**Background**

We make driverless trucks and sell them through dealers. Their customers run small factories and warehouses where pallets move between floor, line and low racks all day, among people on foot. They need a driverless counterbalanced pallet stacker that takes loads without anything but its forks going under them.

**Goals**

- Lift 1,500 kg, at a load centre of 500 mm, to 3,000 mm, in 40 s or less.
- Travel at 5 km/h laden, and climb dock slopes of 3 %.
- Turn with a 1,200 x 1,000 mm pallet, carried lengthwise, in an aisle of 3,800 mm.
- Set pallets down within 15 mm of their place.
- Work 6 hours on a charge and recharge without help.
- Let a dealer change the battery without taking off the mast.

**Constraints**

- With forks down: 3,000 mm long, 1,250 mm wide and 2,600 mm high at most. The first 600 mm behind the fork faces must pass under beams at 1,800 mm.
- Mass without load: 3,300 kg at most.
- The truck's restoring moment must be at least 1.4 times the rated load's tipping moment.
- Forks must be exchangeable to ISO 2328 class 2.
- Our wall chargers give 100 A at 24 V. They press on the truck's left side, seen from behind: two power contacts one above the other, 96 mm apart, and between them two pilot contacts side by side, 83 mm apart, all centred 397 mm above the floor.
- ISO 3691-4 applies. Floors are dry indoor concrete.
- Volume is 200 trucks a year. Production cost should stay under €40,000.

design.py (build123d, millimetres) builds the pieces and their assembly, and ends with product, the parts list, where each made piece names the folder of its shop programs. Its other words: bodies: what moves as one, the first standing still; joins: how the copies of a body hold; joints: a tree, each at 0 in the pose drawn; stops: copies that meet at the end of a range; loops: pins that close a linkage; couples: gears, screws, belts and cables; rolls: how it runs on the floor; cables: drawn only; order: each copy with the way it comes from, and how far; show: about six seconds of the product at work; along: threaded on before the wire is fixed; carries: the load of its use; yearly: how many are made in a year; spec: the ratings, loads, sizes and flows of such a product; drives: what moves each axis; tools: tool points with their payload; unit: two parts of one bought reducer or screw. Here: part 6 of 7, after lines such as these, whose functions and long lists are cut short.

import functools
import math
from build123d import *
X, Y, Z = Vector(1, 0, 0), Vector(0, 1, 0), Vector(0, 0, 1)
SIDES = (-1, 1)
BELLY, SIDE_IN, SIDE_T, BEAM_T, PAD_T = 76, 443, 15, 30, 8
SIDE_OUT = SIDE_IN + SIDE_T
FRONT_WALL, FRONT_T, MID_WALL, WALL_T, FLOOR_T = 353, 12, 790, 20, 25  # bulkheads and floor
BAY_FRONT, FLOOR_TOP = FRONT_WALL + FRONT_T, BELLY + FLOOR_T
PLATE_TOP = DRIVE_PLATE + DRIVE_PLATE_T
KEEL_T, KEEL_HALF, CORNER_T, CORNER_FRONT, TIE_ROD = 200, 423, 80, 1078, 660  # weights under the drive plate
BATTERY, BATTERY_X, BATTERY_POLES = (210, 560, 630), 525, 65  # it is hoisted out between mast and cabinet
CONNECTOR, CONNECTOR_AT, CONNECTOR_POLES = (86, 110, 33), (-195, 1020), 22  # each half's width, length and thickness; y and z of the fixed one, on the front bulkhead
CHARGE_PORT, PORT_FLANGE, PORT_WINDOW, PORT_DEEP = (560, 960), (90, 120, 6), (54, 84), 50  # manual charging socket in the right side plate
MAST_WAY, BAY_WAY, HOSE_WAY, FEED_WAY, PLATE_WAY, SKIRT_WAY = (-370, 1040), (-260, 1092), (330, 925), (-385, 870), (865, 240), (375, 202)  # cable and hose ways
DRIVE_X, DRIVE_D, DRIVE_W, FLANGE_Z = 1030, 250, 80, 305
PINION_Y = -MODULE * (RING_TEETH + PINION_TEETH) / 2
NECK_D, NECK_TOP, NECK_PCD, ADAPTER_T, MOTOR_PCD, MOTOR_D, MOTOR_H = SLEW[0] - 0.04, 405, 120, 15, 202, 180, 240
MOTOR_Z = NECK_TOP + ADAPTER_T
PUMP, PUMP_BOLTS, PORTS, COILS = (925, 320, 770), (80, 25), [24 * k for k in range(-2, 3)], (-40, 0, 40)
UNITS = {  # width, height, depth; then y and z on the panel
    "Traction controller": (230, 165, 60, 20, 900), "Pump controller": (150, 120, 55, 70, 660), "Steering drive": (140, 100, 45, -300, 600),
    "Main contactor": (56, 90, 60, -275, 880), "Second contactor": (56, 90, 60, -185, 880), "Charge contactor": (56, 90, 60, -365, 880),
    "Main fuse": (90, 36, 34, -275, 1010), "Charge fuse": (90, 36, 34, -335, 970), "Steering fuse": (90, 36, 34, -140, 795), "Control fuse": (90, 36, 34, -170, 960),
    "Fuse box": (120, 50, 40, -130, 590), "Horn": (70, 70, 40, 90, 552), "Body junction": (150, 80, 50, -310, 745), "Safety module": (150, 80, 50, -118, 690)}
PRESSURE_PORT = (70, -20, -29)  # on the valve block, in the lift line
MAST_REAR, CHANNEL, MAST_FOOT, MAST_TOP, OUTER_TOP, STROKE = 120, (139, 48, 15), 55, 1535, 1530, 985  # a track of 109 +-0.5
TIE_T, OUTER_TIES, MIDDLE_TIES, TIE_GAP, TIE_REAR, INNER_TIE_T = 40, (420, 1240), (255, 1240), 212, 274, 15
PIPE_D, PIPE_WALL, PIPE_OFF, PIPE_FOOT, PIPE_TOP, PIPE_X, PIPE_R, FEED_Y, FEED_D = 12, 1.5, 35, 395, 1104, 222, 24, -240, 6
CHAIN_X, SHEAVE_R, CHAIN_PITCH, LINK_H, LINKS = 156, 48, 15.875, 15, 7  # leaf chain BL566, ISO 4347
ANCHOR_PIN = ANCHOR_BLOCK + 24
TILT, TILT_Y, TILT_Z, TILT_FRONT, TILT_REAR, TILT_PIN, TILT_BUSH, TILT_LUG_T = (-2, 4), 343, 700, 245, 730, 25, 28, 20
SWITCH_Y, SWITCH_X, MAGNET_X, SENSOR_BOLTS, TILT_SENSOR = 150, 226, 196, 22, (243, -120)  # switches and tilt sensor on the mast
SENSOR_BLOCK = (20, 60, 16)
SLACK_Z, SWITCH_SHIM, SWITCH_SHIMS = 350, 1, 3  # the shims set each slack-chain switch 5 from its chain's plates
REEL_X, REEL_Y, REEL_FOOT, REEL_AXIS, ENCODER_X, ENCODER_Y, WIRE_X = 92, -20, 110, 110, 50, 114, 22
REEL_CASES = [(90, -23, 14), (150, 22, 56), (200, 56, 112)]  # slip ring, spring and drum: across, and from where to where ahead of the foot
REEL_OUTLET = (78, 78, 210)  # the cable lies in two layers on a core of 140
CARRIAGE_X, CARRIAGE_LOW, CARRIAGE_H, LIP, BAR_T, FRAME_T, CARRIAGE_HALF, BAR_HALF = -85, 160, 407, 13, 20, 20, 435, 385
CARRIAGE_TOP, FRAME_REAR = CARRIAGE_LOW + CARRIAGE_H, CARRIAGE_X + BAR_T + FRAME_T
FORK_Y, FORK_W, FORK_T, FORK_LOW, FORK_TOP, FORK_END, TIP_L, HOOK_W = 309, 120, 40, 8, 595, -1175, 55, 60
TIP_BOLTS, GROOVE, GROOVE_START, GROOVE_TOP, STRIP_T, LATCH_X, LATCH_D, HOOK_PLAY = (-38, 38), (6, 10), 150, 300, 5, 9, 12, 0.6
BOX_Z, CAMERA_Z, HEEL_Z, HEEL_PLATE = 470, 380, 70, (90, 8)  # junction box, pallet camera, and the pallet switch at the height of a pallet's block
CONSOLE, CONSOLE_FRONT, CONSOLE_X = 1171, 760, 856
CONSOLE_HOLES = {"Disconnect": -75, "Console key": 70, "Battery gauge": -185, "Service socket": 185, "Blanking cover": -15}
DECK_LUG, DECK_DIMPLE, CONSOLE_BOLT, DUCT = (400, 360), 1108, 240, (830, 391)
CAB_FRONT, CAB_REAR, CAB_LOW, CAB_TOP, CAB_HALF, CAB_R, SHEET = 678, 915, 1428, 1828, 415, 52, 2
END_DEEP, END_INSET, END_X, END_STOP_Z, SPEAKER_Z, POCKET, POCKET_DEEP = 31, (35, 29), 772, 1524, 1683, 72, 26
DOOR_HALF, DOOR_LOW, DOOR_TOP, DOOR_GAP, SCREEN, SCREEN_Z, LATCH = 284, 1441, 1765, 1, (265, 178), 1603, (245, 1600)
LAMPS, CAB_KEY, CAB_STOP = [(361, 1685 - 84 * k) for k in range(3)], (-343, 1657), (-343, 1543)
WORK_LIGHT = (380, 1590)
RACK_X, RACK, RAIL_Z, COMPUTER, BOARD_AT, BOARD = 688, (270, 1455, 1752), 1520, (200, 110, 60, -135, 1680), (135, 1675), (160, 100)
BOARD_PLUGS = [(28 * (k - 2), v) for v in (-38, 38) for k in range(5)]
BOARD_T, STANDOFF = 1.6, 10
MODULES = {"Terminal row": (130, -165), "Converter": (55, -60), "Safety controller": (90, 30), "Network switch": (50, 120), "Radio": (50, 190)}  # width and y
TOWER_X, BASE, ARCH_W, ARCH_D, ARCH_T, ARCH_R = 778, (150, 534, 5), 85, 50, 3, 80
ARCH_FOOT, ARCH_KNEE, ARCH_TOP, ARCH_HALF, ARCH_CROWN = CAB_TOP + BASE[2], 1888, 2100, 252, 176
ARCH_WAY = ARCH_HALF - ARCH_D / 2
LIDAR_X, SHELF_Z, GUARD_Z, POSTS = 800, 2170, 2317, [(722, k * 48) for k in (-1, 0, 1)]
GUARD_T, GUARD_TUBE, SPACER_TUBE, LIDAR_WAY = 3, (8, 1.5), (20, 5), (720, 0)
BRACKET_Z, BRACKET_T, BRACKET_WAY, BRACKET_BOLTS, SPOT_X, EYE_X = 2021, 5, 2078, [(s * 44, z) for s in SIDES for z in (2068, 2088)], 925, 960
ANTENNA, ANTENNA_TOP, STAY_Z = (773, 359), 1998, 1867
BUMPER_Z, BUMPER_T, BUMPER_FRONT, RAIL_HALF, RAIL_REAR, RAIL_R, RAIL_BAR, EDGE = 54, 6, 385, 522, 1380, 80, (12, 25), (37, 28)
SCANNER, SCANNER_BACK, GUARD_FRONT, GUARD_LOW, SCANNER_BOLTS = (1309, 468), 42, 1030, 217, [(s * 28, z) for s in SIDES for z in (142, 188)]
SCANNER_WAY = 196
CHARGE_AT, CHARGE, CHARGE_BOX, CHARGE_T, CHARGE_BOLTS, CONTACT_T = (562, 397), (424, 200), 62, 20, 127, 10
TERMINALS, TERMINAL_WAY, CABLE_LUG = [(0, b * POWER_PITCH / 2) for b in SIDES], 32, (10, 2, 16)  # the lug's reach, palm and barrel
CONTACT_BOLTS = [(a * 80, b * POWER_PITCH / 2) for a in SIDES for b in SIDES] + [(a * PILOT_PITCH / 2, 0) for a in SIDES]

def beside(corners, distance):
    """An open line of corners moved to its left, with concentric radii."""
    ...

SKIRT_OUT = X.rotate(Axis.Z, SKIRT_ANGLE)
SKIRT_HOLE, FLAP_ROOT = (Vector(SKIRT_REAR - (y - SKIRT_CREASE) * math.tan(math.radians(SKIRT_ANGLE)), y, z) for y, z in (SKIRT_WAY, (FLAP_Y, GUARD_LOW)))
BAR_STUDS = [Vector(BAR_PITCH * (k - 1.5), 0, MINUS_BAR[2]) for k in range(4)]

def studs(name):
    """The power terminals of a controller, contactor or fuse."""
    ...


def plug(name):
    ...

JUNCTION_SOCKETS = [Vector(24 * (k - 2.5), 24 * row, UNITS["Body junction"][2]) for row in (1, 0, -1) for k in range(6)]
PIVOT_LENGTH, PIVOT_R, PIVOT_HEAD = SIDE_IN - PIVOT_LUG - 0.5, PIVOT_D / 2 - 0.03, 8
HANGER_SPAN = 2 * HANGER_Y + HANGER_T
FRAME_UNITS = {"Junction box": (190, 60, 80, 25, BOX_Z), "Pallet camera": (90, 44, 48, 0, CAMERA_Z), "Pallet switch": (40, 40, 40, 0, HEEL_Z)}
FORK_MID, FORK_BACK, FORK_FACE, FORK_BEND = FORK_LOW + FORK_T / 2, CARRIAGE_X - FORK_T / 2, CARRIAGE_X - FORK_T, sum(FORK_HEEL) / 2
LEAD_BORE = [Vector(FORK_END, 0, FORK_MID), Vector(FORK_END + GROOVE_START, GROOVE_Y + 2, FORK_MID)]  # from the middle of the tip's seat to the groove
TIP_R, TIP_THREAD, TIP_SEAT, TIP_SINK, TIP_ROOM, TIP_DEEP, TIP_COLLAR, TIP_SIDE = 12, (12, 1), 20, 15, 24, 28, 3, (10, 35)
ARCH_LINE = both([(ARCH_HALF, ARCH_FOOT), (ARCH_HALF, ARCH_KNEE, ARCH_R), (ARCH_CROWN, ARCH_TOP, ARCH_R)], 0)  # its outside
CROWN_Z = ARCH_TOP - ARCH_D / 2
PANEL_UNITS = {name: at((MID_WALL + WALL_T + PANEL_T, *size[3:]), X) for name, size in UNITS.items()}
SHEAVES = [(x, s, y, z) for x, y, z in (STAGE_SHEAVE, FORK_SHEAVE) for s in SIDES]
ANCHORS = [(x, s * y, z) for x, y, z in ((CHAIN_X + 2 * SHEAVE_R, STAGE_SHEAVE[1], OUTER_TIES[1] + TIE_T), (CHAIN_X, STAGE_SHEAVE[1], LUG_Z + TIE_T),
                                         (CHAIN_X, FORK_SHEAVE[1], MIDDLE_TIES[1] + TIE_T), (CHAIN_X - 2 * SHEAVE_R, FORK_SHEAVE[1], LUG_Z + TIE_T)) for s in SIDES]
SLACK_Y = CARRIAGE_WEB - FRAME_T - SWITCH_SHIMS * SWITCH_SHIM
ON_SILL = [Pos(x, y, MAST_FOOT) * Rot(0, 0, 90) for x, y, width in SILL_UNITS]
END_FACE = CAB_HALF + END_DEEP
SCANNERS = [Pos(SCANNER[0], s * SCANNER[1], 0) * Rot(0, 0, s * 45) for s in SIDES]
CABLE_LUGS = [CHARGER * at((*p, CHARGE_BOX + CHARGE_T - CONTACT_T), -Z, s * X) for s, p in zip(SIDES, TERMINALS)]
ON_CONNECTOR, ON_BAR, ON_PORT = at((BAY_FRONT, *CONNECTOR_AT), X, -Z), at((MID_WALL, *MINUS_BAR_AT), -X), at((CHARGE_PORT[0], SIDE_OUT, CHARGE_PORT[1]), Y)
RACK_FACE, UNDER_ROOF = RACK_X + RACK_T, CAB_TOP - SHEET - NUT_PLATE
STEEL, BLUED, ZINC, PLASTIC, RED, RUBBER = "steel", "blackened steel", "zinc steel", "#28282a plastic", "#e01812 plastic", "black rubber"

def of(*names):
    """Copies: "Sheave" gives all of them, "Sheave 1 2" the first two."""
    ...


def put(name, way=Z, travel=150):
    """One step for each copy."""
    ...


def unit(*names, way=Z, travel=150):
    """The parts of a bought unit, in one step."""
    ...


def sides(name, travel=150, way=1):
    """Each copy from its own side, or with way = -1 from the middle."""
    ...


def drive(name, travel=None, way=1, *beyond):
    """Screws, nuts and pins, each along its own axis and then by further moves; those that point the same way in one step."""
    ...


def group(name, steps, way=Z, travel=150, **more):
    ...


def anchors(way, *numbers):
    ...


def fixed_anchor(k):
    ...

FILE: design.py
def sheave(k):
    return (group(f"sheave {k}", put(f"Sheave {k}") + unit(f"Sheave outer race {k}", f"Sheave inner race {k}", way=Y)
                  + drive(f"Sheave shim {2 * k - 1}", 30, -1) + drive(f"Sheave shim {2 * k}", 30), path=[[0, 0, -95], [200, 0, 0]])
            + drive(f"Sheave pin {k}", HANGER_SPAN + 2, -1) + drive(f"Keeper screw {k}"))


def rollers(first):
    """A stage's pivots are welded in bare; the rollers go on after it is coated."""
    return [step for name in ("Roller pivot", "Mast roller", "Side roller") for k in range(first, first + 4) for step in put(f"{name} {k}", Y * (-1) ** k, 35)]


def load_wheel(k, s):
    inner, outer = 2 * k - 1, 2 * k
    steps = put(f"Wheel hub {k}") + put(f"Load tyre {k}", s * Y) + unit(f"Wheel outer race {inner}", f"Wheel inner race {inner}", way=-s * Y) + put(f"Bearing spacer {k}", s * Y)
    steps += unit(f"Wheel outer race {outer}", f"Wheel inner race {outer}", way=s * Y) + put(f"Distance ring {inner}", -s * Y) + put(f"Distance ring {outer}", s * Y)
    return group(f"load wheel {k}", steps + put(f"Wheel shim {k}", -s * Y), -X, 250) + put(f"Load axle {k}", s * Y) + put(f"Axle cap {k}", s * Y)

def cabinet_end(k, s, frame, square):
    screws = " ".join(str(4 * k - n) for n in range(4))
    return (group(f"end {k}", put(frame) + put(f"Stop button {k + 1}", s * Y, 80) + drive(f"Ring nut {k + 10}", 45), s * Y, 80)
            + group(f"end cover {k}", put(f"End cover {k}") + put(square, s * Y, 60) + drive(f"Speaker screw {screws}") + drive(f"Speaker nut {screws}", 45), s * Y, 80))


CHASSIS = (put("Floor") + put("Front bulkhead", -X) + put("Middle bulkhead", X) + put("Front ledge", X) + put("Chassis lug", -X) + put("Deck lug", X)
           + put("Crossbar", -X) + put("Pivot lug", -X) + put("Console shelf")
           + put("Left side plate", -Y) + put("Right side plate", Y) + put("Inner cheek", -X, 420) + sides("Eye pad") + sides("Side beam")
           + sides("Fender") + sides("Fender rib") + sides("Outer cheek") + put("Gusset", -X, 280)
           + put("Left skirt", X, 200) + put("Right skirt", X, 200) + put("Rear post", -X) + put("Rear ledge")
           + sides("Hood pin", 100, -1) + put("Bumper lug", -Z) + put("Strap block", -Y) + put("Scanner guard", X, 350) + put("Right scanner guard", X, 350)
           + drive("Grommet 7 8", 200, -1) + drive("Small grommet 1 2", 60, -1) + put("Bay liner", -X, 40) + put("Charging liner", -Y) + drive("Lug bush 1 2", 30, -1))
DRIVE_UNIT = (unit("Gearbox", "Input shaft", "Countershaft", "Output shaft") + unit("Drive wheel", "Drive tyre", way=-Y) + drive("Wheel bolt") + put("Ring gear")
              + unit("Slewing inner ring", "Slewing outer ring") + drive("Ring screw"))
CONTROLLERS = put("Controller panel") + [step for name in UNITS for step in put(name, X)] + drive("Controller screw")
CARRIAGE = (put("Carriage frame") + put("Fork bar", -X) + put("Roller plate", X) + put("Carriage lug", X) + put("Heel plate", X) + rollers(9)
            + sides("Switch shim", 40, -1) + sides("Slack switch", 40, -1) + drive("Switch screw 9 10 11 12")
            + put("Junction box", X) + put("Pallet camera", X) + put("Pallet switch", -X) + drive("Sensor screw") + anchors(X, 5, 6))
INNER_MAST = (put("Inner low tie") + put("Stage lug", X) + put("Moving channel 3 4", -X) + put("Inner top tie", X) + put("Channel cap") + rollers(5)
              + anchors(X, 1, 2) + group("carriage", CARRIAGE, -Z, 520))
MIDDLE_MAST = (put("Head plate") + put("Head hanger", -Z) + put("Moving channel 1 2", -Z) + put("Head skirt", -Z, 100) + put("Middle tie", X) + rollers(1)
               + put("Switch magnet") + drive("Switch screw 5 6") + anchors(-X, 3, 4) + sheave(1) + sheave(2) + group("inner mast", INNER_MAST, -Z, 1520)
               + group("left sheave block", put("Inner hanger 1 2") + sheave(3), -X, 250) + group("right sheave block", put("Inner hanger 3 4") + sheave(4), -X, 250) + drive("Hanger screw"))
MAST = (put("Mast sill") + put("Outer channel") + put("Outer tie", X) + put("Left shroud", X) + put("Right shroud", X) + put("Mast lug", X) + put("Pipe stay", X) + sides("Foot block") + sides("Clamp pad")
        + drive("Pivot bush", 70) + drive("Lug bush 3 4", 30) + put("Height encoder") + put("Cable reel") + drive("Sill screw") + put("Mast switch", X) + put("Tilt sensor") + drive("Switch screw 1 2 3 4 7 8")
        + unit("Lift barrel 1", "Lift rod 1") + unit("Lift barrel 2", "Lift rod 2") + sides("Saddle") + drive("Saddle washer", 20) + drive("Saddle screw")
        + group("oil pipe", put("Oil pipe") + put("Feed nipple", -Z), path=[[0, 0, 20], [300, 0, 0]]) + put("Pipe clip", Z, 30) + drive("Clip screw")
        + fixed_anchor(1) + fixed_anchor(2) + group("moving stages", MIDDLE_MAST, Z, 1520) + drive("Ram nut", 30) + put("Nut lock", Z, 30) + drive("Lock bolt")
        + [step for k, s in ((1, -1), (2, 1)) for step in group(f"fork {k}", unit(f"Fork {k}", f"Fork hook {k} {k + 2}")
                                                                + group(f"tip {k}", put(f"Fork tip {k}") + put(f"Tip sensor {k}", X), -X) + drive(f"Tip screw {2 * k - 1} {2 * k}")
                                                                + put(f"Groove strip {k}", Y, 30), s * Y, 250)] + drive("Fork latch"))
BACKREST = put("Backrest hoop") + put("Backrest rail", X) + put("Backrest slat", X) + put("Backrest stile", X)
RACK_PLATE = (put("Rack plate") + put("Standoff", -X) + put("DIN rail", X) + drive("Rail screw") + [step for name in MODULES for step in put(name, X)] + put("Computer", X) + drive("Computer screw")
              + put("IO board", X) + drive("Board screw"))
TOWER = (put("Tower base") + put("Arch soffit") + put("Arch back") + put("Arch cheek 1", -X) + put("Arch cheek 2", X) + put("Box floor") + put("Box back", X)
         + put("Lamp pad", -Z) + sides("Box side") + put("Lidar shelf") + put("Box front", -X)
         + put("Box lid") + put("Grommet 5", Z, 250) + drive("Grommet 6", 30, -1, X * 80, Z * 150) + drive("Lamp grommet 1", 20, -1, -Z * 100) + sides("Small grommet 3 4")
         + unit("Lidar", "Lidar window") + drive("Lidar screw") + put("Guard post") + put("Lidar guard") + drive("Guard screw") + put("Lamp bracket", X) + drive("Bracket screw")
         + put("Lamp grommet 2", X) + put("Rear camera", -Z) + drive("Lamp screw 1 2") + put("Spotlight") + drive("Lamp screw 3 4"))
CABINET = (put("Cabinet shell") + put("Door stop", -X, 250) + put("Cabinet foot", -X, 250) + put("Roof stiffener", -X, 200) + group("cabinet back", put("Cabinet back") + put("Rack spacer", X), -X) + sides("End wall")
           + put("Work light", -X) + drive("Light screw 1 2", 30, 1, -Y * 100) + drive("Light screw 3 4", 30, 1, Y * 100) + put("Stop button 1", X) + put("Key switch", X)
           + put("Reset button", X) + put("Start button", X) + put("Power lamp", X) + drive("Ring nut 6 7 8", 60, 1, Y * 150) + drive("Ring nut 9 10", 60, 1, -Y * 150)
           + group("tower", TOWER) + drive("Base screw") + drive("Grommet 3 4", 120, -1, X * 300)
           + [{"put": of("Beacon", "Beacon dome"), "path": [[0, 0, 32], [-250, 0, 0]]}] + drive("Ring nut 13", 120, 1, X * 300) + put("Antenna") + drive("Antenna screw")
           + group("rack", RACK_PLATE, X, 260) + drive("Rack screw")
           + group("door", put("Door") + put("Door stay", -X) + unit("Screen", "Screen glass", way=X) + unit("Latch housing", "Latch handle", way=X) + drive("Door screw"), path=[[24, 0, 0], [0, 60, 16], [150, 0, 0]])
           + unit("Cabinet leaf 1", "Door leaf 1", way=X) + unit("Cabinet leaf 2", "Door leaf 2", way=X) + drive("Hinge screw") + drive("Hinge nut", 70, 1, -Y * 200)
           + drive("Latch cam", 60, -1, Y * 250) + drive("Cam washer", 60, 1, Y * 250) + drive("Cam screw", 60, 1, Y * 250)
           + cabinet_end(1, -1, "Left end frame", "Speaker") + cabinet_end(2, 1, "Right end frame", "Filter fan") + drive("End screw"))
BUMPER = (put("Bumper rail") + put("Bumper plate") + put("Bumper bridge") + put("Bumper spacer") + put("Scanner post") + put("Safety edge", -Z)
          + [step for k in (1, 2) for step in unit(f"Scanner {k}", f"Scanner window {k}", f"Scanner display {k}", way=X)] + drive("Scanner screw"))
ORDER = (
    CHASSIS + [{"put": of("Ballast slab"), "path": [[-95, 0, 0], [0, 0, 1100]]}] + drive("Slab screw")
    + put("Plate shim") + group("drive plate", put("Drive plate") + put("Steering stop") + put("Plate grommet", Z, 40), path=[[0, 0, 45], [450, 0, 0]])
    + put("Plate dowel", Z, 70) + drive("Plate screw", 60, 1, X * 450)
    + [{"put": of("Battery socket", "Battery plug"), "path": [[100, 0, 0], [0, 0, 250]]}, {"put": of("Minus bar"), "path": [[-100, 0, 0], [0, 0, 250]]}] + drive("Bay screw", 100, 1, Z * 250)
    + put("Charging socket", Y, 70) + drive("Port screw") + group("deck support", put("Deck rail") + put("Deck arm", -Z)) + drive("Arm screw")
    + group("controllers", CONTROLLERS, X, 500) + drive("Panel screw") + group("drive unit", DRIVE_UNIT, -Z, 400) + drive("Slewing screw")
    + group("adapter", put("Motor adapter") + drive("Steering dog")) + drive("Adapter screw")
    + unit("Steering motor", "Steering shaft") + drive("Steering screw") + put("Pinion", -Z, 300) + put("End washer", -Z, 300) + drive("Pinion screw")
    + unit("Traction stator", "Traction rotor", "Traction brake", "Traction encoder") + drive("Motor screw")
    + put("Low weight", X, 250) + put("Middle weight", X, 250) + put("Top weight", X, 250) + put("Tie rod", Z, TIE_ROD + 20) + drive("Rod washer 1 2 3 4", 40) + drive("Rod nut 1 2 3 4", 40)
    + put("Keel weight", -Z, 350) + put("Corner weight", -Z) + drive("Rod washer 5 6 7 8", 40) + drive("Rod nut 5 6 7 8", 40)
    + [step for k in (1, 2) for step in unit(f"Castor housing {k}", f"Castor stem {k}", f"Castor wheels {k}", way=-Z, travel=360)] + drive("Castor screw")
    + group("power unit", unit("Valve block", "Pump motor", "Oil tank") + drive("Flange screw 1 2", 22, 1, -X * 80) + drive("Flange screw 3 4", 22, 1, X * 80) + drive("Flange screw 5 6 7 8")
            + put("Pressure sensor", X, 30), path=[[0, 0, 330], [450, 0, 0]]) + drive("Pump screw")
    + load_wheel(1, -1) + load_wheel(2, 1) + drive("Cap bolt") + put("Wheel cover", X) + drive("Cover screw")
    + [step for k in (1, 2) for step in unit(f"Tilt barrel {k}", f"Tilt rod {k}", way=-X, travel=450)] + drive("Clevis pin 1 2", 60, -1) + drive("Circlip 1 2", 10)
    + group("mast", MAST, -X, 500) + put("Pivot shim", Z, 60) + drive("Pivot pin", PIVOT_LENGTH + 2, -1) + drive("Pivot screw") + drive("Grease nipple", 10)
    + drive("Clevis pin 3 4", 60, -1, X * 55, Z * 1000) + drive("Circlip 3 4", 10)
    + group("backrest", BACKREST, Z, 300) + drive("Backrest screw")
    + group("charging plate", put("Charging plate") + put("Power contact", -Y) + put("Pilot contact", -Y) + put("Cable lug", Y) + drive("Contact washer", 20) + drive("Contact screw")
            + drive("Terminal screw", 20) + put("Charging box", Y) + put("Charging spacer", Y), -Y) + drive("Charging washer", 20) + drive("Charging screw")
    + put("Strap holder", -Y) + drive("Strap screw") + group("bumper", BUMPER, -Z, 250) + drive("Bumper screw")
    + put("Deck") + drive("Cover washer 3 4", 50) + drive("Deck screw 1 2") + [step for name in CONSOLE_HOLES for step in put(name)] + drive("Ring nut 1 2 3 4 5", 70, 1, X * 450)
    + [{"put": of("Disconnect contacts"), "path": [[0, 0, -25], [450, 0, 0]]}]
    + [step for k, s, leg in ((1, -1, "Left leg"), (2, 1, "Right leg")) for step in group(f"leg {k}", put(leg) + put(f"Leg cap {k}", -s * Y) + put(f"Duct cheek {2 * k - 1} {2 * k}", -s * Y)
                                                                                                       + put(f"Duct web {k}", -s * Y) + put(f"Grommet {k}", -Z, 400), s * Y)] + drive("Leg screw")
    + group("cabinet", CABINET) + drive("Cabinet screw 1 3", 20, 1, Y * 150, X * 400) + drive("Cabinet screw 2 4", 20, 1, -Y * 150, X * 400)
    + put("Battery", Z, 1900) + drive("Battery screw") + [{"put": of("Battery lid"), "path": [[0, 0, 130], [0, -950, 0]]}] + drive("Cover washer 5 6 7 8", 50) + drive("Deck screw 3 4 5 6", 70)
    + group("hood", put("Hood") + sides("Hood hook", 100, -1), X, 400) + drive("Cover washer 1 2", 30) + drive("Hood screw"))


# ---------------------------------------------------------------- chains, hoses and cables

RED_LEAD, BLACK_LEAD, MOTOR_LEAD, SIGNAL, SAFETY, ETHERNET, HOSE = "red rubber", RUBBER, "orange rubber", "#303032 plastic", "#e0c000 plastic", "#2a66c0 plastic", RUBBER


def laid(body, d, corners):
    """Points and directions along corners, each rounded to three diameters and a little more."""
    points = [Vector(c) for c in corners]
    ways = [(b - a).normalized() for a, b in zip(points, points[1:])]
    marks = [(points[0], ways[0])]
    for point, a, b in zip(points[1:], ways, ways[1:]):
        tangent = 3.15 * d * math.tan(math.radians(a.get_angle(b)) / 2)
        marks += [(point - a * tangent, a), (point + b * tangent, b)]
    return [[body, [round(v, 2) for v in point], [round(v, 4) for v in way]] for point, way in marks + [(points[-1], ways[-1])]]


def cable(d, finish, *route):
    """A route of corners on the chassis; a body's name takes it on to that body, through a free loop."""
    runs = [["chassis"]]
    for item in route:
        if isinstance(item, str):
            runs.append([])
        runs[-1].append(item)
    return {"d": d, "finish": finish, "through": [mark for body, *corners in runs if corners for mark in laid(body, d, corners)]}


def level(x, point):
    return x, Vector(point).Y, Vector(point).Z


def bridge(d, finish, start, end, x, *between):
    """From one terminal out to a plane across the truck, and from there to another."""
    return cable(d, finish, start, level(x, start), *[(x, *p) for p in between], level(x, end), end)


def on_panel(name, point):
    return (PANEL_UNITS[name] * Pos(point)).position


def chain(rear, top, front, sheave, start, end):
    """From one chain end over a sheave to the other."""
    (x, s, y, z), tip = sheave, ANCHOR_PIN + LINKS * CHAIN_PITCH + LINK_H / 2
    return {"d": LINK_H, "finish": STEEL, "through": [
        [rear, [x + SHEAVE_R, s * y, start[2] + tip], [0, 0, 1]], [top, [x + SHEAVE_R, s * y, z], [0, 0, 1]], [top, [x, s * y, z + SHEAVE_R], [-1, 0, 0]],
        [top, [x - SHEAVE_R, s * y, z], [0, 0, -1]], [front, [x - SHEAVE_R, s * y, end[2] + tip], [0, 0, -1]]]}


CHAINS = ([chain("outer mast", "middle mast", "inner mast", sheave, ANCHORS[0], ANCHORS[2]) for sheave in SHEAVES[:2]]
          + [chain("middle mast", "inner mast", "carriage", sheave, ANCHORS[4], ANCHORS[6]) for sheave in SHEAVES[2:]])

PORT = [Vector(MID_WALL + WALL_T + 26, PUMP[1] + y, PUMP[2] + 58) for y in PORTS]
TILT_PORT = [Vector(TILT_REAR - along, TILT_Y, TILT_Z + 45) for along in (70, 205)]
HOSES = [  # they cross behind the battery and pass beside it
    cable(13, HOSE, PORT[0], PORT[0] + Z * 117, (750, PORT[0].Y, 945), (750, FEED_WAY[0], 945), (600, *FEED_WAY), (340, *FEED_WAY),
          "outer mast", (PIPE_X, FEED_Y, PIPE_TOP - 50), (PIPE_X, FEED_Y, PIPE_TOP - 42)),
    *[cable(11, HOSE, port, port + Z * rise, (x, port.Y, port.Z + rise), (x, -TILT_Y, port.Z + rise), (end.X, -TILT_Y, port.Z + rise), (end.X, -TILT_Y, 860),
            "left tilt barrel", (end.X + 1, -TILT_Y, end.Z + 10), (end.X + 1, -TILT_Y, end.Z)) for port, end, rise, x in zip(PORT[1:3], TILT_PORT, (140, 160), (730, 705))],
    *[cable(11, HOSE, port, port + Z * rise, (end.X + 70, port.Y, port.Z + rise), "right tilt barrel", end + Z * 10, end) for port, end, rise in zip(PORT[3:], TILT_PORT, (40, 60))],
]

TRACTION, PUMP_DRIVE, STEERING, MAIN, SECOND, CHARGE_STUDS, FUSE, CHARGE_FUSE, STEERING_FUSE, CONTROL_FUSE, FUSE_BOX = ([on_panel(name, p) for p in studs(name)] for name in list(UNITS)[:11])
TRACTION_PLUG, PUMP_PLUG, STEERING_PLUG = (on_panel(name, plug(name)) for name in list(UNITS)[:3])
SOCKET, SAFE = ([on_panel(name, p) for p in JUNCTION_SOCKETS] for name in ("Body junction", "Safety module"))
PLUS, MINUS, BMS = (Vector(BATTERY_X + BATTERY_POLES, y, FLOOR_TOP + BATTERY[2] + high) for y, high in ((-220, 22), (-140, 22), (-60, 18)))
BREAKER = [Vector(CONSOLE_X, CONSOLE_HOLES["Disconnect"] + s * 20, CONSOLE - 103) for s in SIDES]
BAY_Z, PUMP_TOP, MOTOR_TOP, BY_WALL = BAY_WAY[1], PUMP[2] + 276, MOTOR_Z + MOTOR_H, 12 - SIDE_IN
KEY_TAIL = Vector(CONSOLE_X, CONSOLE_HOLES["Console key"], CONSOLE - 42)
CONTACT = [Vector(CHARGE_AT[0] + u, 7 - SIDE_OUT - CHARGE_BOX, CHARGE_AT[1] + v) for u, v in CONTACT_BOLTS]
CHARGE_PLUS, CHARGE_MINUS = ((place * Pos(CABLE_LUG[0], 0, CABLE_LUG[2])).position for place in CABLE_LUGS)
LUG = Vector(-5, 0, -8)  # a second lug under a stud's nut
TRUCK_SIDE, BATTERY_SIDE = ([(ON_CONNECTOR * Pos(a * CONNECTOR_POLES, along * CONNECTOR[1], 20)).position for a in (-1, 0, 1)] for along in (-0.5, 1.5))  # plus, management, minus
BAR = [(ON_BAR * Pos(p)).position for p in BAR_STUDS]
PORT_PLUS, PORT_PILOT, PORT_MINUS = ((ON_PORT * Pos(0, b * CONNECTOR_POLES, -PORT_DEEP)).position for b in (-1, 0, 1))
BAY_LANE = -322


def past_battery(start):
    """From the connector to the back of the bay, clear of the way by which the battery is hoisted."""
    return start, (start.X, BAY_LANE, start.Z), (660, BAY_LANE, start.Z)


def to_plug(d, finish, pole, z, y, end):
    """One of the battery's own leads."""
    return cable(d, finish, pole, (pole.X, pole.Y, z), (end.X, y, z), (end.X, y, end.Z), end)


POWER_LEADS = [
    to_plug(13, RED_LEAD, PLUS, 850, 90, BATTERY_SIDE[0]), to_plug(13, BLACK_LEAD, MINUS, 825, 30, BATTERY_SIDE[2]),
    cable(13, RED_LEAD, *past_battery(TRUCK_SIDE[0]), (730, FUSE[0].Y, TRUCK_SIDE[0].Z), (770, FUSE[0].Y, BAY_Z), (900, FUSE[0].Y, BAY_Z), level(900, FUSE[0]), FUSE[0]),
    cable(13, BLACK_LEAD, *past_battery(TRUCK_SIDE[2]), level(690, BAR[0]), BAR[0]),
    cable(13, RED_LEAD, FUSE[1], level(915, FUSE[1]), BREAKER[0] - Z * 55, BREAKER[0]),
    cable(13, RED_LEAD, BREAKER[1], BREAKER[1] - Z * 48, level(945, BREAKER[1] - Z * 48), level(945, MAIN[0]), MAIN[0]),
    cable(13, RED_LEAD, MAIN[1] + Vector(-5, 7, 0), SECOND[0] + Vector(-5, -7, 0)),
    bridge(13, RED_LEAD, SECOND[1], TRACTION[0], 932),
    cable(13, BLACK_LEAD, BAR[1] - LUG, (BAR[1].X - LUG.X, BAR[1].Y, BAY_Z), (962, BAR[1].Y, BAY_Z), level(962, TRACTION[1]), TRACTION[1]),
    *[cable(13, colour, a + LUG, a + LUG - Z * 28, b + Vector(-5, 0, 36), b + Vector(-5, 0, 8)) for colour, a, b in zip((RED_LEAD, BLACK_LEAD), TRACTION, PUMP_DRIVE)],
    *[cable(13, colour, stud, level(x, stud), (x, y, 745), (x, y, top), (PUMP[0], PUMP[1] + v, top), (PUMP[0], PUMP[1] + v, PUMP_TOP))
      for colour, stud, x, y, v, top in ((RED_LEAD, PUMP_DRIVE[0], 918, 195, -30, 1095), (BLACK_LEAD, PUMP_DRIVE[2], 938, 215, 30, 1115))],
    *[cable(12, MOTOR_LEAD, stud, stud + X * 40, "steering", (DRIVE_X + MOTOR_D / 2 + 4, y, MOTOR_TOP + 50), (DRIVE_X + MOTOR_D / 2 + 4, y, MOTOR_TOP + 6)) for stud, y in zip(TRACTION[2:], (-28, 0, 28))],
    cable(7, RED_LEAD, SECOND[1] + LUG, (873, STEERING_FUSE[0].Y, 850), (876, STEERING_FUSE[0].Y, 830), level(876, STEERING_FUSE[0]), STEERING_FUSE[0]),
    bridge(7, RED_LEAD, STEERING_FUSE[1], STEERING[0], 886, (STEERING_FUSE[1].Y, 748), (-214, 748), (-214, 678), (STEERING[0].Y, 678)),
    bridge(7, BLACK_LEAD, PUMP_DRIVE[1], STEERING[1], 899, (PUMP_DRIVE[1].Y, 505), (STEERING[1].Y, 505)),
    cable(10, MOTOR_LEAD, STEERING[3], (DRIVE_X, STEERING[3].Y, PLATE_TOP + 200), (DRIVE_X, PINION_Y - 44, PLATE_TOP + 200)),
    cable(10, RED_LEAD, CHARGE_PLUS, (CHARGE_PLUS.X, BY_WALL, CHARGE_PLUS.Z), (CHARGE_PLUS.X, BY_WALL, 1000), (700, CHARGE_STUDS[0].Y + 14, BAY_Z - 8),
          (925, CHARGE_STUDS[0].Y + 14, BAY_Z - 8), level(925, CHARGE_STUDS[0]), CHARGE_STUDS[0]),
    cable(10, BLACK_LEAD, CHARGE_MINUS, *[(CHARGE_MINUS.X, y, z) for y, z in ((BY_WALL, CHARGE_MINUS.Z), (BY_WALL, 810), (BAY_LANE, 810))],
          (660, -280, 810), (660, -280, 965), (660, BAR[2].Y, 965), level(660, BAR[2]), BAR[2]),
    cable(10, BLACK_LEAD, PORT_MINUS, (PORT_MINUS.X, 335, PORT_MINUS.Z), (650, 335, PORT_MINUS.Z), (665, 200, BAR[3].Z), level(690, BAR[3]), BAR[3]),
    cable(10, RED_LEAD, PORT_PLUS, (PORT_PLUS.X, 345, PORT_PLUS.Z), (650, 345, PORT_PLUS.Z), (700, 280, 1056), (779, 200, 1056), (779, -300, 1056), (779, -352, BAY_Z - 10),
          (CHARGE_FUSE[0].X + LUG.X, -352, BAY_Z - 10), CHARGE_FUSE[0] + Vector(-5, 0, 8)),
    bridge(10, RED_LEAD, CHARGE_STUDS[1], CHARGE_FUSE[0], 912),
    cable(10, RED_LEAD, CHARGE_FUSE[1] + Vector(-5, 7, 0), (FUSE[1].X + LUG.X, FUSE[1].Y, CHARGE_FUSE[1].Z), FUSE[1] + LUG),
    cable(4, RED_LEAD, MAIN[0] + Vector(-5, 6, 5), (873, MAIN[0].Y + 15, 934), (873, CONTROL_FUSE[0].Y - 20, 934), level(873, CONTROL_FUSE[0]), CONTROL_FUSE[0]),
    cable(4, RED_LEAD, CONTROL_FUSE[1], level(892, CONTROL_FUSE[1]), (892, -20, 990), (892, KEY_TAIL.Y - 4, 1040), (KEY_TAIL.X, KEY_TAIL.Y - 4, 1090), KEY_TAIL - Y * 4),
    cable(4, RED_LEAD, KEY_TAIL + Y * 4, (KEY_TAIL.X, KEY_TAIL.Y + 4, 1090), (886, KEY_TAIL.Y + 4, 1040), (886, -110, 940), (886, -110, 850), (886, -40, 760), (886, -40, 620), level(886, FUSE_BOX[4]), FUSE_BOX[4]),
    bridge(4, BLACK_LEAD, STEERING[1] + Vector(0, 6, 4), FUSE_BOX[0], 880, (STEERING[1].Y + 6, 540), (FUSE_BOX[0].Y, 540)),
]


def to_bay(socket, y, lift=0, x=895):
    """From a socket on the panel forward through the middle bulkhead."""
    return socket, level(x, socket), (x, y, 830), (x, y, BAY_Z + lift), (770, y, BAY_Z + lift)


def to_mast(across, up, way):
    """On over the battery's side, through the front bulkhead and along its face."""
    lane, z = MAST_WAY[0] + across, MAST_WAY[1] + up
    return (690, lane + 20, z + 20), (450, lane + 20, z + 20), (400, lane, z), (322, lane, z), (332, way, 900)


SENSOR_BOX = Vector(FRAME_REAR + 30, 0, BOX_Z - 30)
SLIP_RING, REEL_MOUTH = ((ON_SILL[0] * Pos(p)).position for p in ((0, REEL_CASES[0][1], REEL_AXIS - 33), REEL_OUTLET))
SWITCH_Z = (OUTER_TIES[0] + TIE_T + 8, OUTER_TIES[1] - 8)
BRAKE, SPEED_SENSOR, ANGLE_SENSOR = Vector(DRIVE_X + 50, 0, MOTOR_TOP + 50), Vector(DRIVE_X, 0, MOTOR_TOP + 78), Vector(DRIVE_X, PINION_Y - 44, PLATE_TOP + 220)
PRESSURE_TAIL = Vector(PUMP) + Vector(PRESSURE_PORT) + X * 50


def coil(name):
    return on_panel(name, (0, -25, 50))


def to_drive(d, finish, start, end):
    """A free loop from the panel to the top of the steered motor."""
    return cable(d, finish, *start, "steering", end + Z * 40, end)


BODY_LEADS = [
    bridge(6, SIGNAL, FUSE_BOX[1], SOCKET[17], 892, (-200, 640)), bridge(6, SIGNAL, FUSE_BOX[3], SAFE[15], 888),
    bridge(6, SIGNAL, SOCKET[5], TRACTION_PLUG - Y * 20, 902, (-232, 830), (-232, 945)), bridge(6, SIGNAL, SOCKET[11], PUMP_PLUG - Y * 21, 906, (-30, 762), (20, 660)), bridge(6, SIGNAL, SOCKET[15], STEERING_PLUG - Y * 2, 892),
    cable(6, SIGNAL, STEERING_PLUG + Y * 18, (DRIVE_X, STEERING_PLUG.Y + 18, ANGLE_SENSOR.Z), ANGLE_SENSOR),
    bridge(4, SIGNAL, SOCKET[0], coil("Charge contactor"), 884), bridge(4, SIGNAL, SOCKET[16], on_panel("Horn", (0, 0, UNITS["Horn"][2])), 884, (-235, 640), (-205, 552)),
    to_drive(5, SIGNAL, (TRACTION_PLUG, TRACTION_PLUG + X * 40), SPEED_SENSOR + Y * 6),
    *[cable(4, SIGNAL, PUMP_PLUG + Y * (8 * k - 2), level(890, PUMP_PLUG + Y * (8 * k - 2)), (890, 170, 650 - 8 * k), (1000, 215, 755 - 8 * k), (1075 + 8 * k, 235, PUMP[2]),
            (1075 + 8 * k, PUMP[1] + y, PUMP[2]), (PUMP[0] + 122, PUMP[1] + y, PUMP[2])) for k, y in enumerate(COILS)],
    cable(4, SIGNAL, SOCKET[14], level(912, SOCKET[14]), (912, -230, 790), (912, 160, 790), (1000, 222, PRESSURE_TAIL.Z), (1068, 245, PRESSURE_TAIL.Z), level(1068, PRESSURE_TAIL), PRESSURE_TAIL),
    cable(5, SIGNAL, *to_bay(SOCKET[4], -276), (745, -276, TRUCK_SIDE[1].Z), *past_battery(TRUCK_SIDE[1])[::-1]), to_plug(5, SIGNAL, BMS, 800, 60, BATTERY_SIDE[1]),
    cable(4, SIGNAL, *to_bay(SOCKET[8], -262, 0, 903), (745, -262, BAY_Z - 15), (680, 250, BAY_Z - 15), (640, 325, PORT_PILOT.Z), (PORT_PILOT.X, 325, PORT_PILOT.Z), PORT_PILOT),
    cable(4, SIGNAL, SOCKET[10], level(886, SOCKET[10]), (886, -226, 830), (886, -226, 1050), (905, -200, 1068), (905, CONSOLE_HOLES["Service socket"], 1068),
          (CONSOLE_X, CONSOLE_HOLES["Service socket"], 1095), (CONSOLE_X, CONSOLE_HOLES["Service socket"], CONSOLE - 42)),
    cable(4, SIGNAL, SOCKET[9], level(886, SOCKET[9]), (886, -270, 830), (886, -270, 1050), (CONSOLE_X, CONSOLE_HOLES["Battery gauge"], 1090), (CONSOLE_X, CONSOLE_HOLES["Battery gauge"], CONSOLE - 42)),
    *[cable(4, SIGNAL, *to_bay(socket, y), (end.X, BY_WALL, 1000), (end.X, BY_WALL, end.Z), end)
      for socket, y, end in zip((SOCKET[12], SOCKET[6]), (-397, -391), (p + Vector(3, -1, 0) for p in CONTACT[4:]))],
    cable(8, SIGNAL, *to_bay(SOCKET[2], -324, 10), *to_mast(-7, -5, REEL_Y), (332, REEL_Y, 240), "outer mast", level(200, SLIP_RING), SLIP_RING),
    cable(5, SIGNAL, *to_bay(SOCKET[1], -334, 12), *to_mast(-8, 5, ENCODER_Y), (332, ENCODER_Y, 240), "outer mast", (200, ENCODER_Y, 115), (ENCODER_X + 35, ENCODER_Y, 115)),
    cable(5, SIGNAL, *to_bay(SOCKET[3], -314, 12), *to_mast(0, 9, TILT_SENSOR[1]), (332, TILT_SENSOR[1], 600), "outer mast", (TILT_SENSOR[0] + 38, TILT_SENSOR[1], SWITCH_Z[0]), (TILT_SENSOR[0] + 20, TILT_SENSOR[1], SWITCH_Z[0])),
]
SAFETY_LEADS = [
    cable(4, SAFETY, SAFE[17], level(896, SAFE[17]), (896, SAFE[17].Y, 480), (880, 150, 480), (*PLATE_WAY, 470), (*PLATE_WAY, 300), (820, PLATE_WAY[1], 250), (820, PLATE_WAY[1], 46),
          (820, 495, 46), (360, 495, 46), (360, 533, 40), (BUMPER_FRONT, 533, 40)),
    bridge(5, SAFETY, SAFE[0], coil("Main contactor"), 888), bridge(5, SAFETY, SAFE[1], coil("Second contactor"), 888, (-190, 780)),
    bridge(5, SAFETY, SAFE[5], TRACTION_PLUG + Y * 20, 898, (-49, 780), (-49, 890)), bridge(5, SAFETY, SAFE[11], PUMP_PLUG - Y * 12 + Z * 7, 894), bridge(5, SAFETY, SAFE[12], STEERING_PLUG - Y * 20, 902),
    *[to_drive(5, SAFETY, (socket, level(892, socket), (892, socket.Y, 800), (925, socket.Y / 2, 880)), end) for socket, end in ((SAFE[4], BRAKE), (SAFE[3], SPEED_SENSOR - Y * 6))],
    cable(5, SAFETY, SAFE[13], level(915, SAFE[13]), (960, -252, 645), (DRIVE_X - 8, -252, ANGLE_SENSOR.Z + 5), ANGLE_SENSOR + Vector(-8, 0, 5)),
    cable(4, SAFETY, *to_bay(SAFE[6], -218, 12, 908), *to_mast(2, -9, 60), (332, 60, 600), "outer mast", (SWITCH_X + 25, SWITCH_Y, SWITCH_Z[0]), (SWITCH_X + 10, SWITCH_Y, SWITCH_Z[0])),
    cable(4, SAFETY, *to_bay(SAFE[7], -212, 12, 908), *to_mast(9, -5, 30), (340, 100, 1000), (340, 100, 1090), "outer mast", (270, SWITCH_Y, SWITCH_Z[1]), (SWITCH_X + 10, SWITCH_Y, SWITCH_Z[1])),
]


def tip_lead(s):
    """From a fork's tip along its groove; behind the shank it hangs in a loop, so that the fork can be moved, and passes through the carriage."""
    mouth, bend = (p + Y * s * FORK_Y for p in LEAD_BORE)
    y, gap, finish = bend.Y, CARRIAGE_X + BAR_T / 2, SENSOR_BOX + Y * (25 + s * 85)
    blade = laid("carriage", 3, [mouth - X * (TIP_DEEP - TIP_COLLAR), mouth, bend, (FORK_BACK - FORK_BEND, y, FORK_MID)])
    shank = laid("carriage", 3, [(FORK_BACK, y, FORK_MID + FORK_BEND), (FORK_BACK, y, GROOVE_TOP - 20), (FORK_BACK, y + 20, GROOVE_TOP), (gap, y + 20, GROOVE_TOP + 20), (gap, y + 20, 385),
                                 (gap, y + 20 - s * 24, 385), (gap, y + 20 - s * 24, 275), (gap, s * 160, 275), (gap, s * 160, 385), (finish.X, s * 160, 385), finish - Z * 35, finish])
    return {"d": 3, "finish": SIGNAL, "through": blade + shank}


CARRIAGE_LEADS = [
    cable(8, SIGNAL, "outer mast", REEL_MOUTH, REEL_MOUTH + Z * 20, "carriage", *[(REEL_MOUTH.X, REEL_MOUTH.Y, SENSOR_BOX.Z - below) for below in (20, 0)]),
    cable(1, STEEL, "outer mast", (WIRE_X, ENCODER_Y, MAST_FOOT + 90), (WIRE_X, ENCODER_Y, MAST_FOOT + 95), "carriage", (WIRE_X, ENCODER_Y, SENSOR_BOX.Z - 5), (WIRE_X, ENCODER_Y, SENSOR_BOX.Z)),
    *[cable(5, finish, "carriage", SENSOR_BOX + Y * y, (SENSOR_BOX.X, y, CAMERA_Z + FRAME_UNITS["Pallet camera"][1] / 2)) for finish, y in ((SIGNAL, -12), (ETHERNET, 12))],
    cable(4, SIGNAL, "carriage", SENSOR_BOX + Y * 66, (SENSOR_BOX.X, 66, 300), (FRAME_REAR + 5, 56, 250), (FRAME_REAR + 5, 56, 130), (FRAME_REAR - 22, 56, 120), (FRAME_REAR - 22, 0, 115), (FRAME_REAR - 22, 0, HEEL_Z + 20)),
    *[cable(4, SIGNAL, "carriage", SENSOR_BOX + Vector(25, y, 0), SENSOR_BOX + Vector(25, y, -30), *[(x, s * (SLACK_Y - 8), SLACK_Z) for x in (SENSOR_BOX.X + 25, CHAIN_X - 2 * SHEAVE_R - SENSOR_BLOCK[1] / 2)])
      for s, y in zip(SIDES, (-55, 105))],
    *map(tip_lead, SIDES),
]


def module(name, across=0, up=0):
    """A socket on the front of a module on the rail."""
    return Vector(RACK_FACE + (45 if name == "Terminal row" else 95), MODULES[name][1] + across, RAIL_Z + up)


def computer(k):
    return Vector(RACK_FACE + COMPUTER[2], COMPUTER[3] + 12 * (k - 4), COMPUTER[4] - 40)


HEADER = [Vector(RACK_X + STANDOFF + BOARD_T, BOARD_AT[0] + u, BOARD_AT[1] + v) for u, v in BOARD_PLUGS]
TAIL = CAB_REAR - 42
LOOP_X, LOOP_Y, LOOP_TOP, LOOP_FOOT = CAB_REAR - 20, -170, (-214, 1730), (-244, 1500)  # the screen's lead hangs in a loop beside the hinges, which twists as the door opens


def down_leg(start, s, dx=0, dy=0):
    """From the rack down inside a leg, to under the deck."""
    x, y = DUCT[0] + dx, s * (DUCT[1] + dy)
    return start, level(x, start), (x, y, start.Z), (x, y, 1075)

def scanner_lead(s):
    """Down a leg, along the drive plate beside the weights, and out through the skirt."""
    mirrored = lambda p: Vector(p.X, s * p.Y, p.Z)
    back, inside, x = (SCANNERS[1] * Pos(-SCANNER_BACK, 0, SCANNER_WAY)).position, SKIRT_HOLE - SKIRT_OUT * 30, 840 if s > 0 else 900
    return cable(6, SIGNAL, *down_leg(module("Safety controller", s * 36, -20), s, 10, 0)[:3], (840, s * DUCT[1], 1040), (x, s * 426, 960), (x, s * 426, 425), (1130, s * 416, 425), (1172, s * 392, 425),
                 *map(mirrored, (Vector(inside.X, inside.Y, 380), inside, SKIRT_HOLE + SKIRT_OUT * 30, back - Vector(18, 18, 0), back)))


def up_arch(start, s, dx, last):
    """From the rack through the roof and along one leg of the arch."""
    x = TOWER_X + dx
    line = [(x, s * y, z) for y, z, r in beside(ARCH_LINE, ARCH_D / 2)[1:3]]
    return start, level(815, start), (815, s * ARCH_WAY, 1740), (x, s * ARCH_WAY, 1785), *line, (x, last, CROWN_Z)


def to_end(start, s, z, tail):
    return start, level(815, start), (815, s * 250, z), (END_X, s * 320, z), (END_X, s * tail, z)


CABINET_LEADS = [
    cable(9, SIGNAL, *down_leg(module("Terminal row", -45), -1, 3, -9), (925, -395, 1000), (925, -395, 690), (925, -190, 620), level(925, FUSE_BOX[2]), FUSE_BOX[2]),
    cable(6, SIGNAL, *down_leg(module("Terminal row", -45, 15), -1, 3, 9), (910, -405, 990), (910, -405, 780), level(910, SOCKET[7]), SOCKET[7]),
    cable(7, SIGNAL, *down_leg(module("Safety controller", -20, -8), -1, -8, -6)[:3], (822, -385, 1040), (935, -385, 990), (935, -200, 770), level(935, SAFE[8]), SAFE[8]),
    cable(6, SIGNAL, *down_leg(module("Network switch", -12, 8), -1, -8, 6)[:3], (822, -397, BAY_Z + 12), (770, -392, BAY_Z + 12), *to_mast(8, 5, REEL_Y + 15), (332, REEL_Y + 15, 240),
          "outer mast", level(200, SLIP_RING + Y * 15), SLIP_RING + Y * 15),
    *map(scanner_lead, SIDES),
    *[bridge(4, colour, module("Terminal row", 50, up), module("Converter", -15, up), 812) for colour, up in ((RED_LEAD, 20), (BLACK_LEAD, 10))],
    *[bridge(4, colour, module("Converter", 15, up), module("Terminal row", 50, up), 820) for colour, up in ((RED_LEAD, -10), (BLACK_LEAD, -20))],
    *[bridge(4, SIGNAL, module("Terminal row", 10 * k - 10, 18), end, 803 + 4 * k)
      for k, end in enumerate((computer(0), HEADER[0], module("Safety controller", -20, 20), module("Network switch", -15, 20), module("Radio", -15, 20)))],
    *[bridge(5, ETHERNET, module("Network switch", 12, 16 * k - 16), end, 826 + 5 * k) for k, end in enumerate((module("Safety controller", 15), module("Radio", -10), computer(2)))],
    bridge(4, SIGNAL, computer(6), HEADER[1] + Z * 3, 800), bridge(4, SIGNAL, computer(8), module("Terminal row", -25, 18), 790),
    *[bridge(4, SIGNAL, module("Safety controller", across, 8), (TAIL, *end), 846) for across, end in ((-38, CAB_STOP), (-28, CAB_KEY), (38, LAMPS[0]))],
    *[cable(4, SIGNAL, *to_end(module("Safety controller", s * 8, 20), s, END_STOP_Z, END_FACE - POCKET_DEEP - 42)) for s in SIDES],
    *[bridge(4, SIGNAL, start, (TAIL, *end), 838) for start, end in zip(HEADER[3:5], LAMPS[:0:-1])],
    *[cable(4, SIGNAL, *to_end(start, s, SPEAKER_Z, END_FACE + SHEET - 40)) for s, start in zip(SIDES, (HEADER[5], HEADER[9]))],
    *[bridge(4, SIGNAL, HEADER[2] + Y * s * 2.5, (CAB_FRONT, s * WORK_LIGHT[0], WORK_LIGHT[1]), 775) for s in SIDES],
    cable(6, SIGNAL, computer(4), level(860, computer(4)), (LOOP_X, LOOP_Y, LOOP_TOP[1]), (LOOP_X, *LOOP_TOP),
          "door", *[(LOOP_X, *p) for p in (LOOP_FOOT, (LOOP_Y, LOOP_FOOT[1]), (LOOP_Y, SCREEN_Z), (12 - SCREEN[0] / 2, SCREEN_Z))]),
    cable(4, SIGNAL, HEADER[6], level(TOWER_X, HEADER[6]), (TOWER_X, 0, 1750), (TOWER_X, 0, ARCH_FOOT - 28)),
    *[cable(d, finish, *up_arch(start, -1, dx, 0), (TOWER_X + dx, 0, 2135), (LIDAR_WAY[0], dx, 2135), (LIDAR_WAY[0], dx, 2200), (LIDAR_X - 50, dx, 2200))
      for d, finish, start, dx in ((6, ETHERNET, module("Network switch", -12, -16), 2), (4, SIGNAL, module("Terminal row", -10, 6), 9))],
    cable(4, SIGNAL, *up_arch(HEADER[7], 1, -7, 5), (900, 5, CROWN_Z), (SPOT_X + 19, 5, BRACKET_Z + 72)),
    *[cable(d, SIGNAL, *up_arch(start, 1, dx, y), (895, y, CROWN_Z), (895, y, 2050), (882, y, 2032), (882, y, 2008), (EYE_X - 12, y, 2008))
      for d, start, dx, y in ((5, module("Network switch", -12), 7, -5), (4, module("Terminal row", 0, 6), 0, 0))],
    *[cable(8, SIGNAL, module("Radio", 12, s * 14), level(850, module("Radio", 12, s * 14)), (850, s * 205, 1700), (ANTENNA[0], s * (ARCH_WAY - 7), 1780), (ANTENNA[0], s * (ARCH_WAY - 7), STAY_Z - 5),
            (ANTENNA[0], s * (ANTENNA[1] - 6), STAY_Z - 5)) for s in SIDES],
]
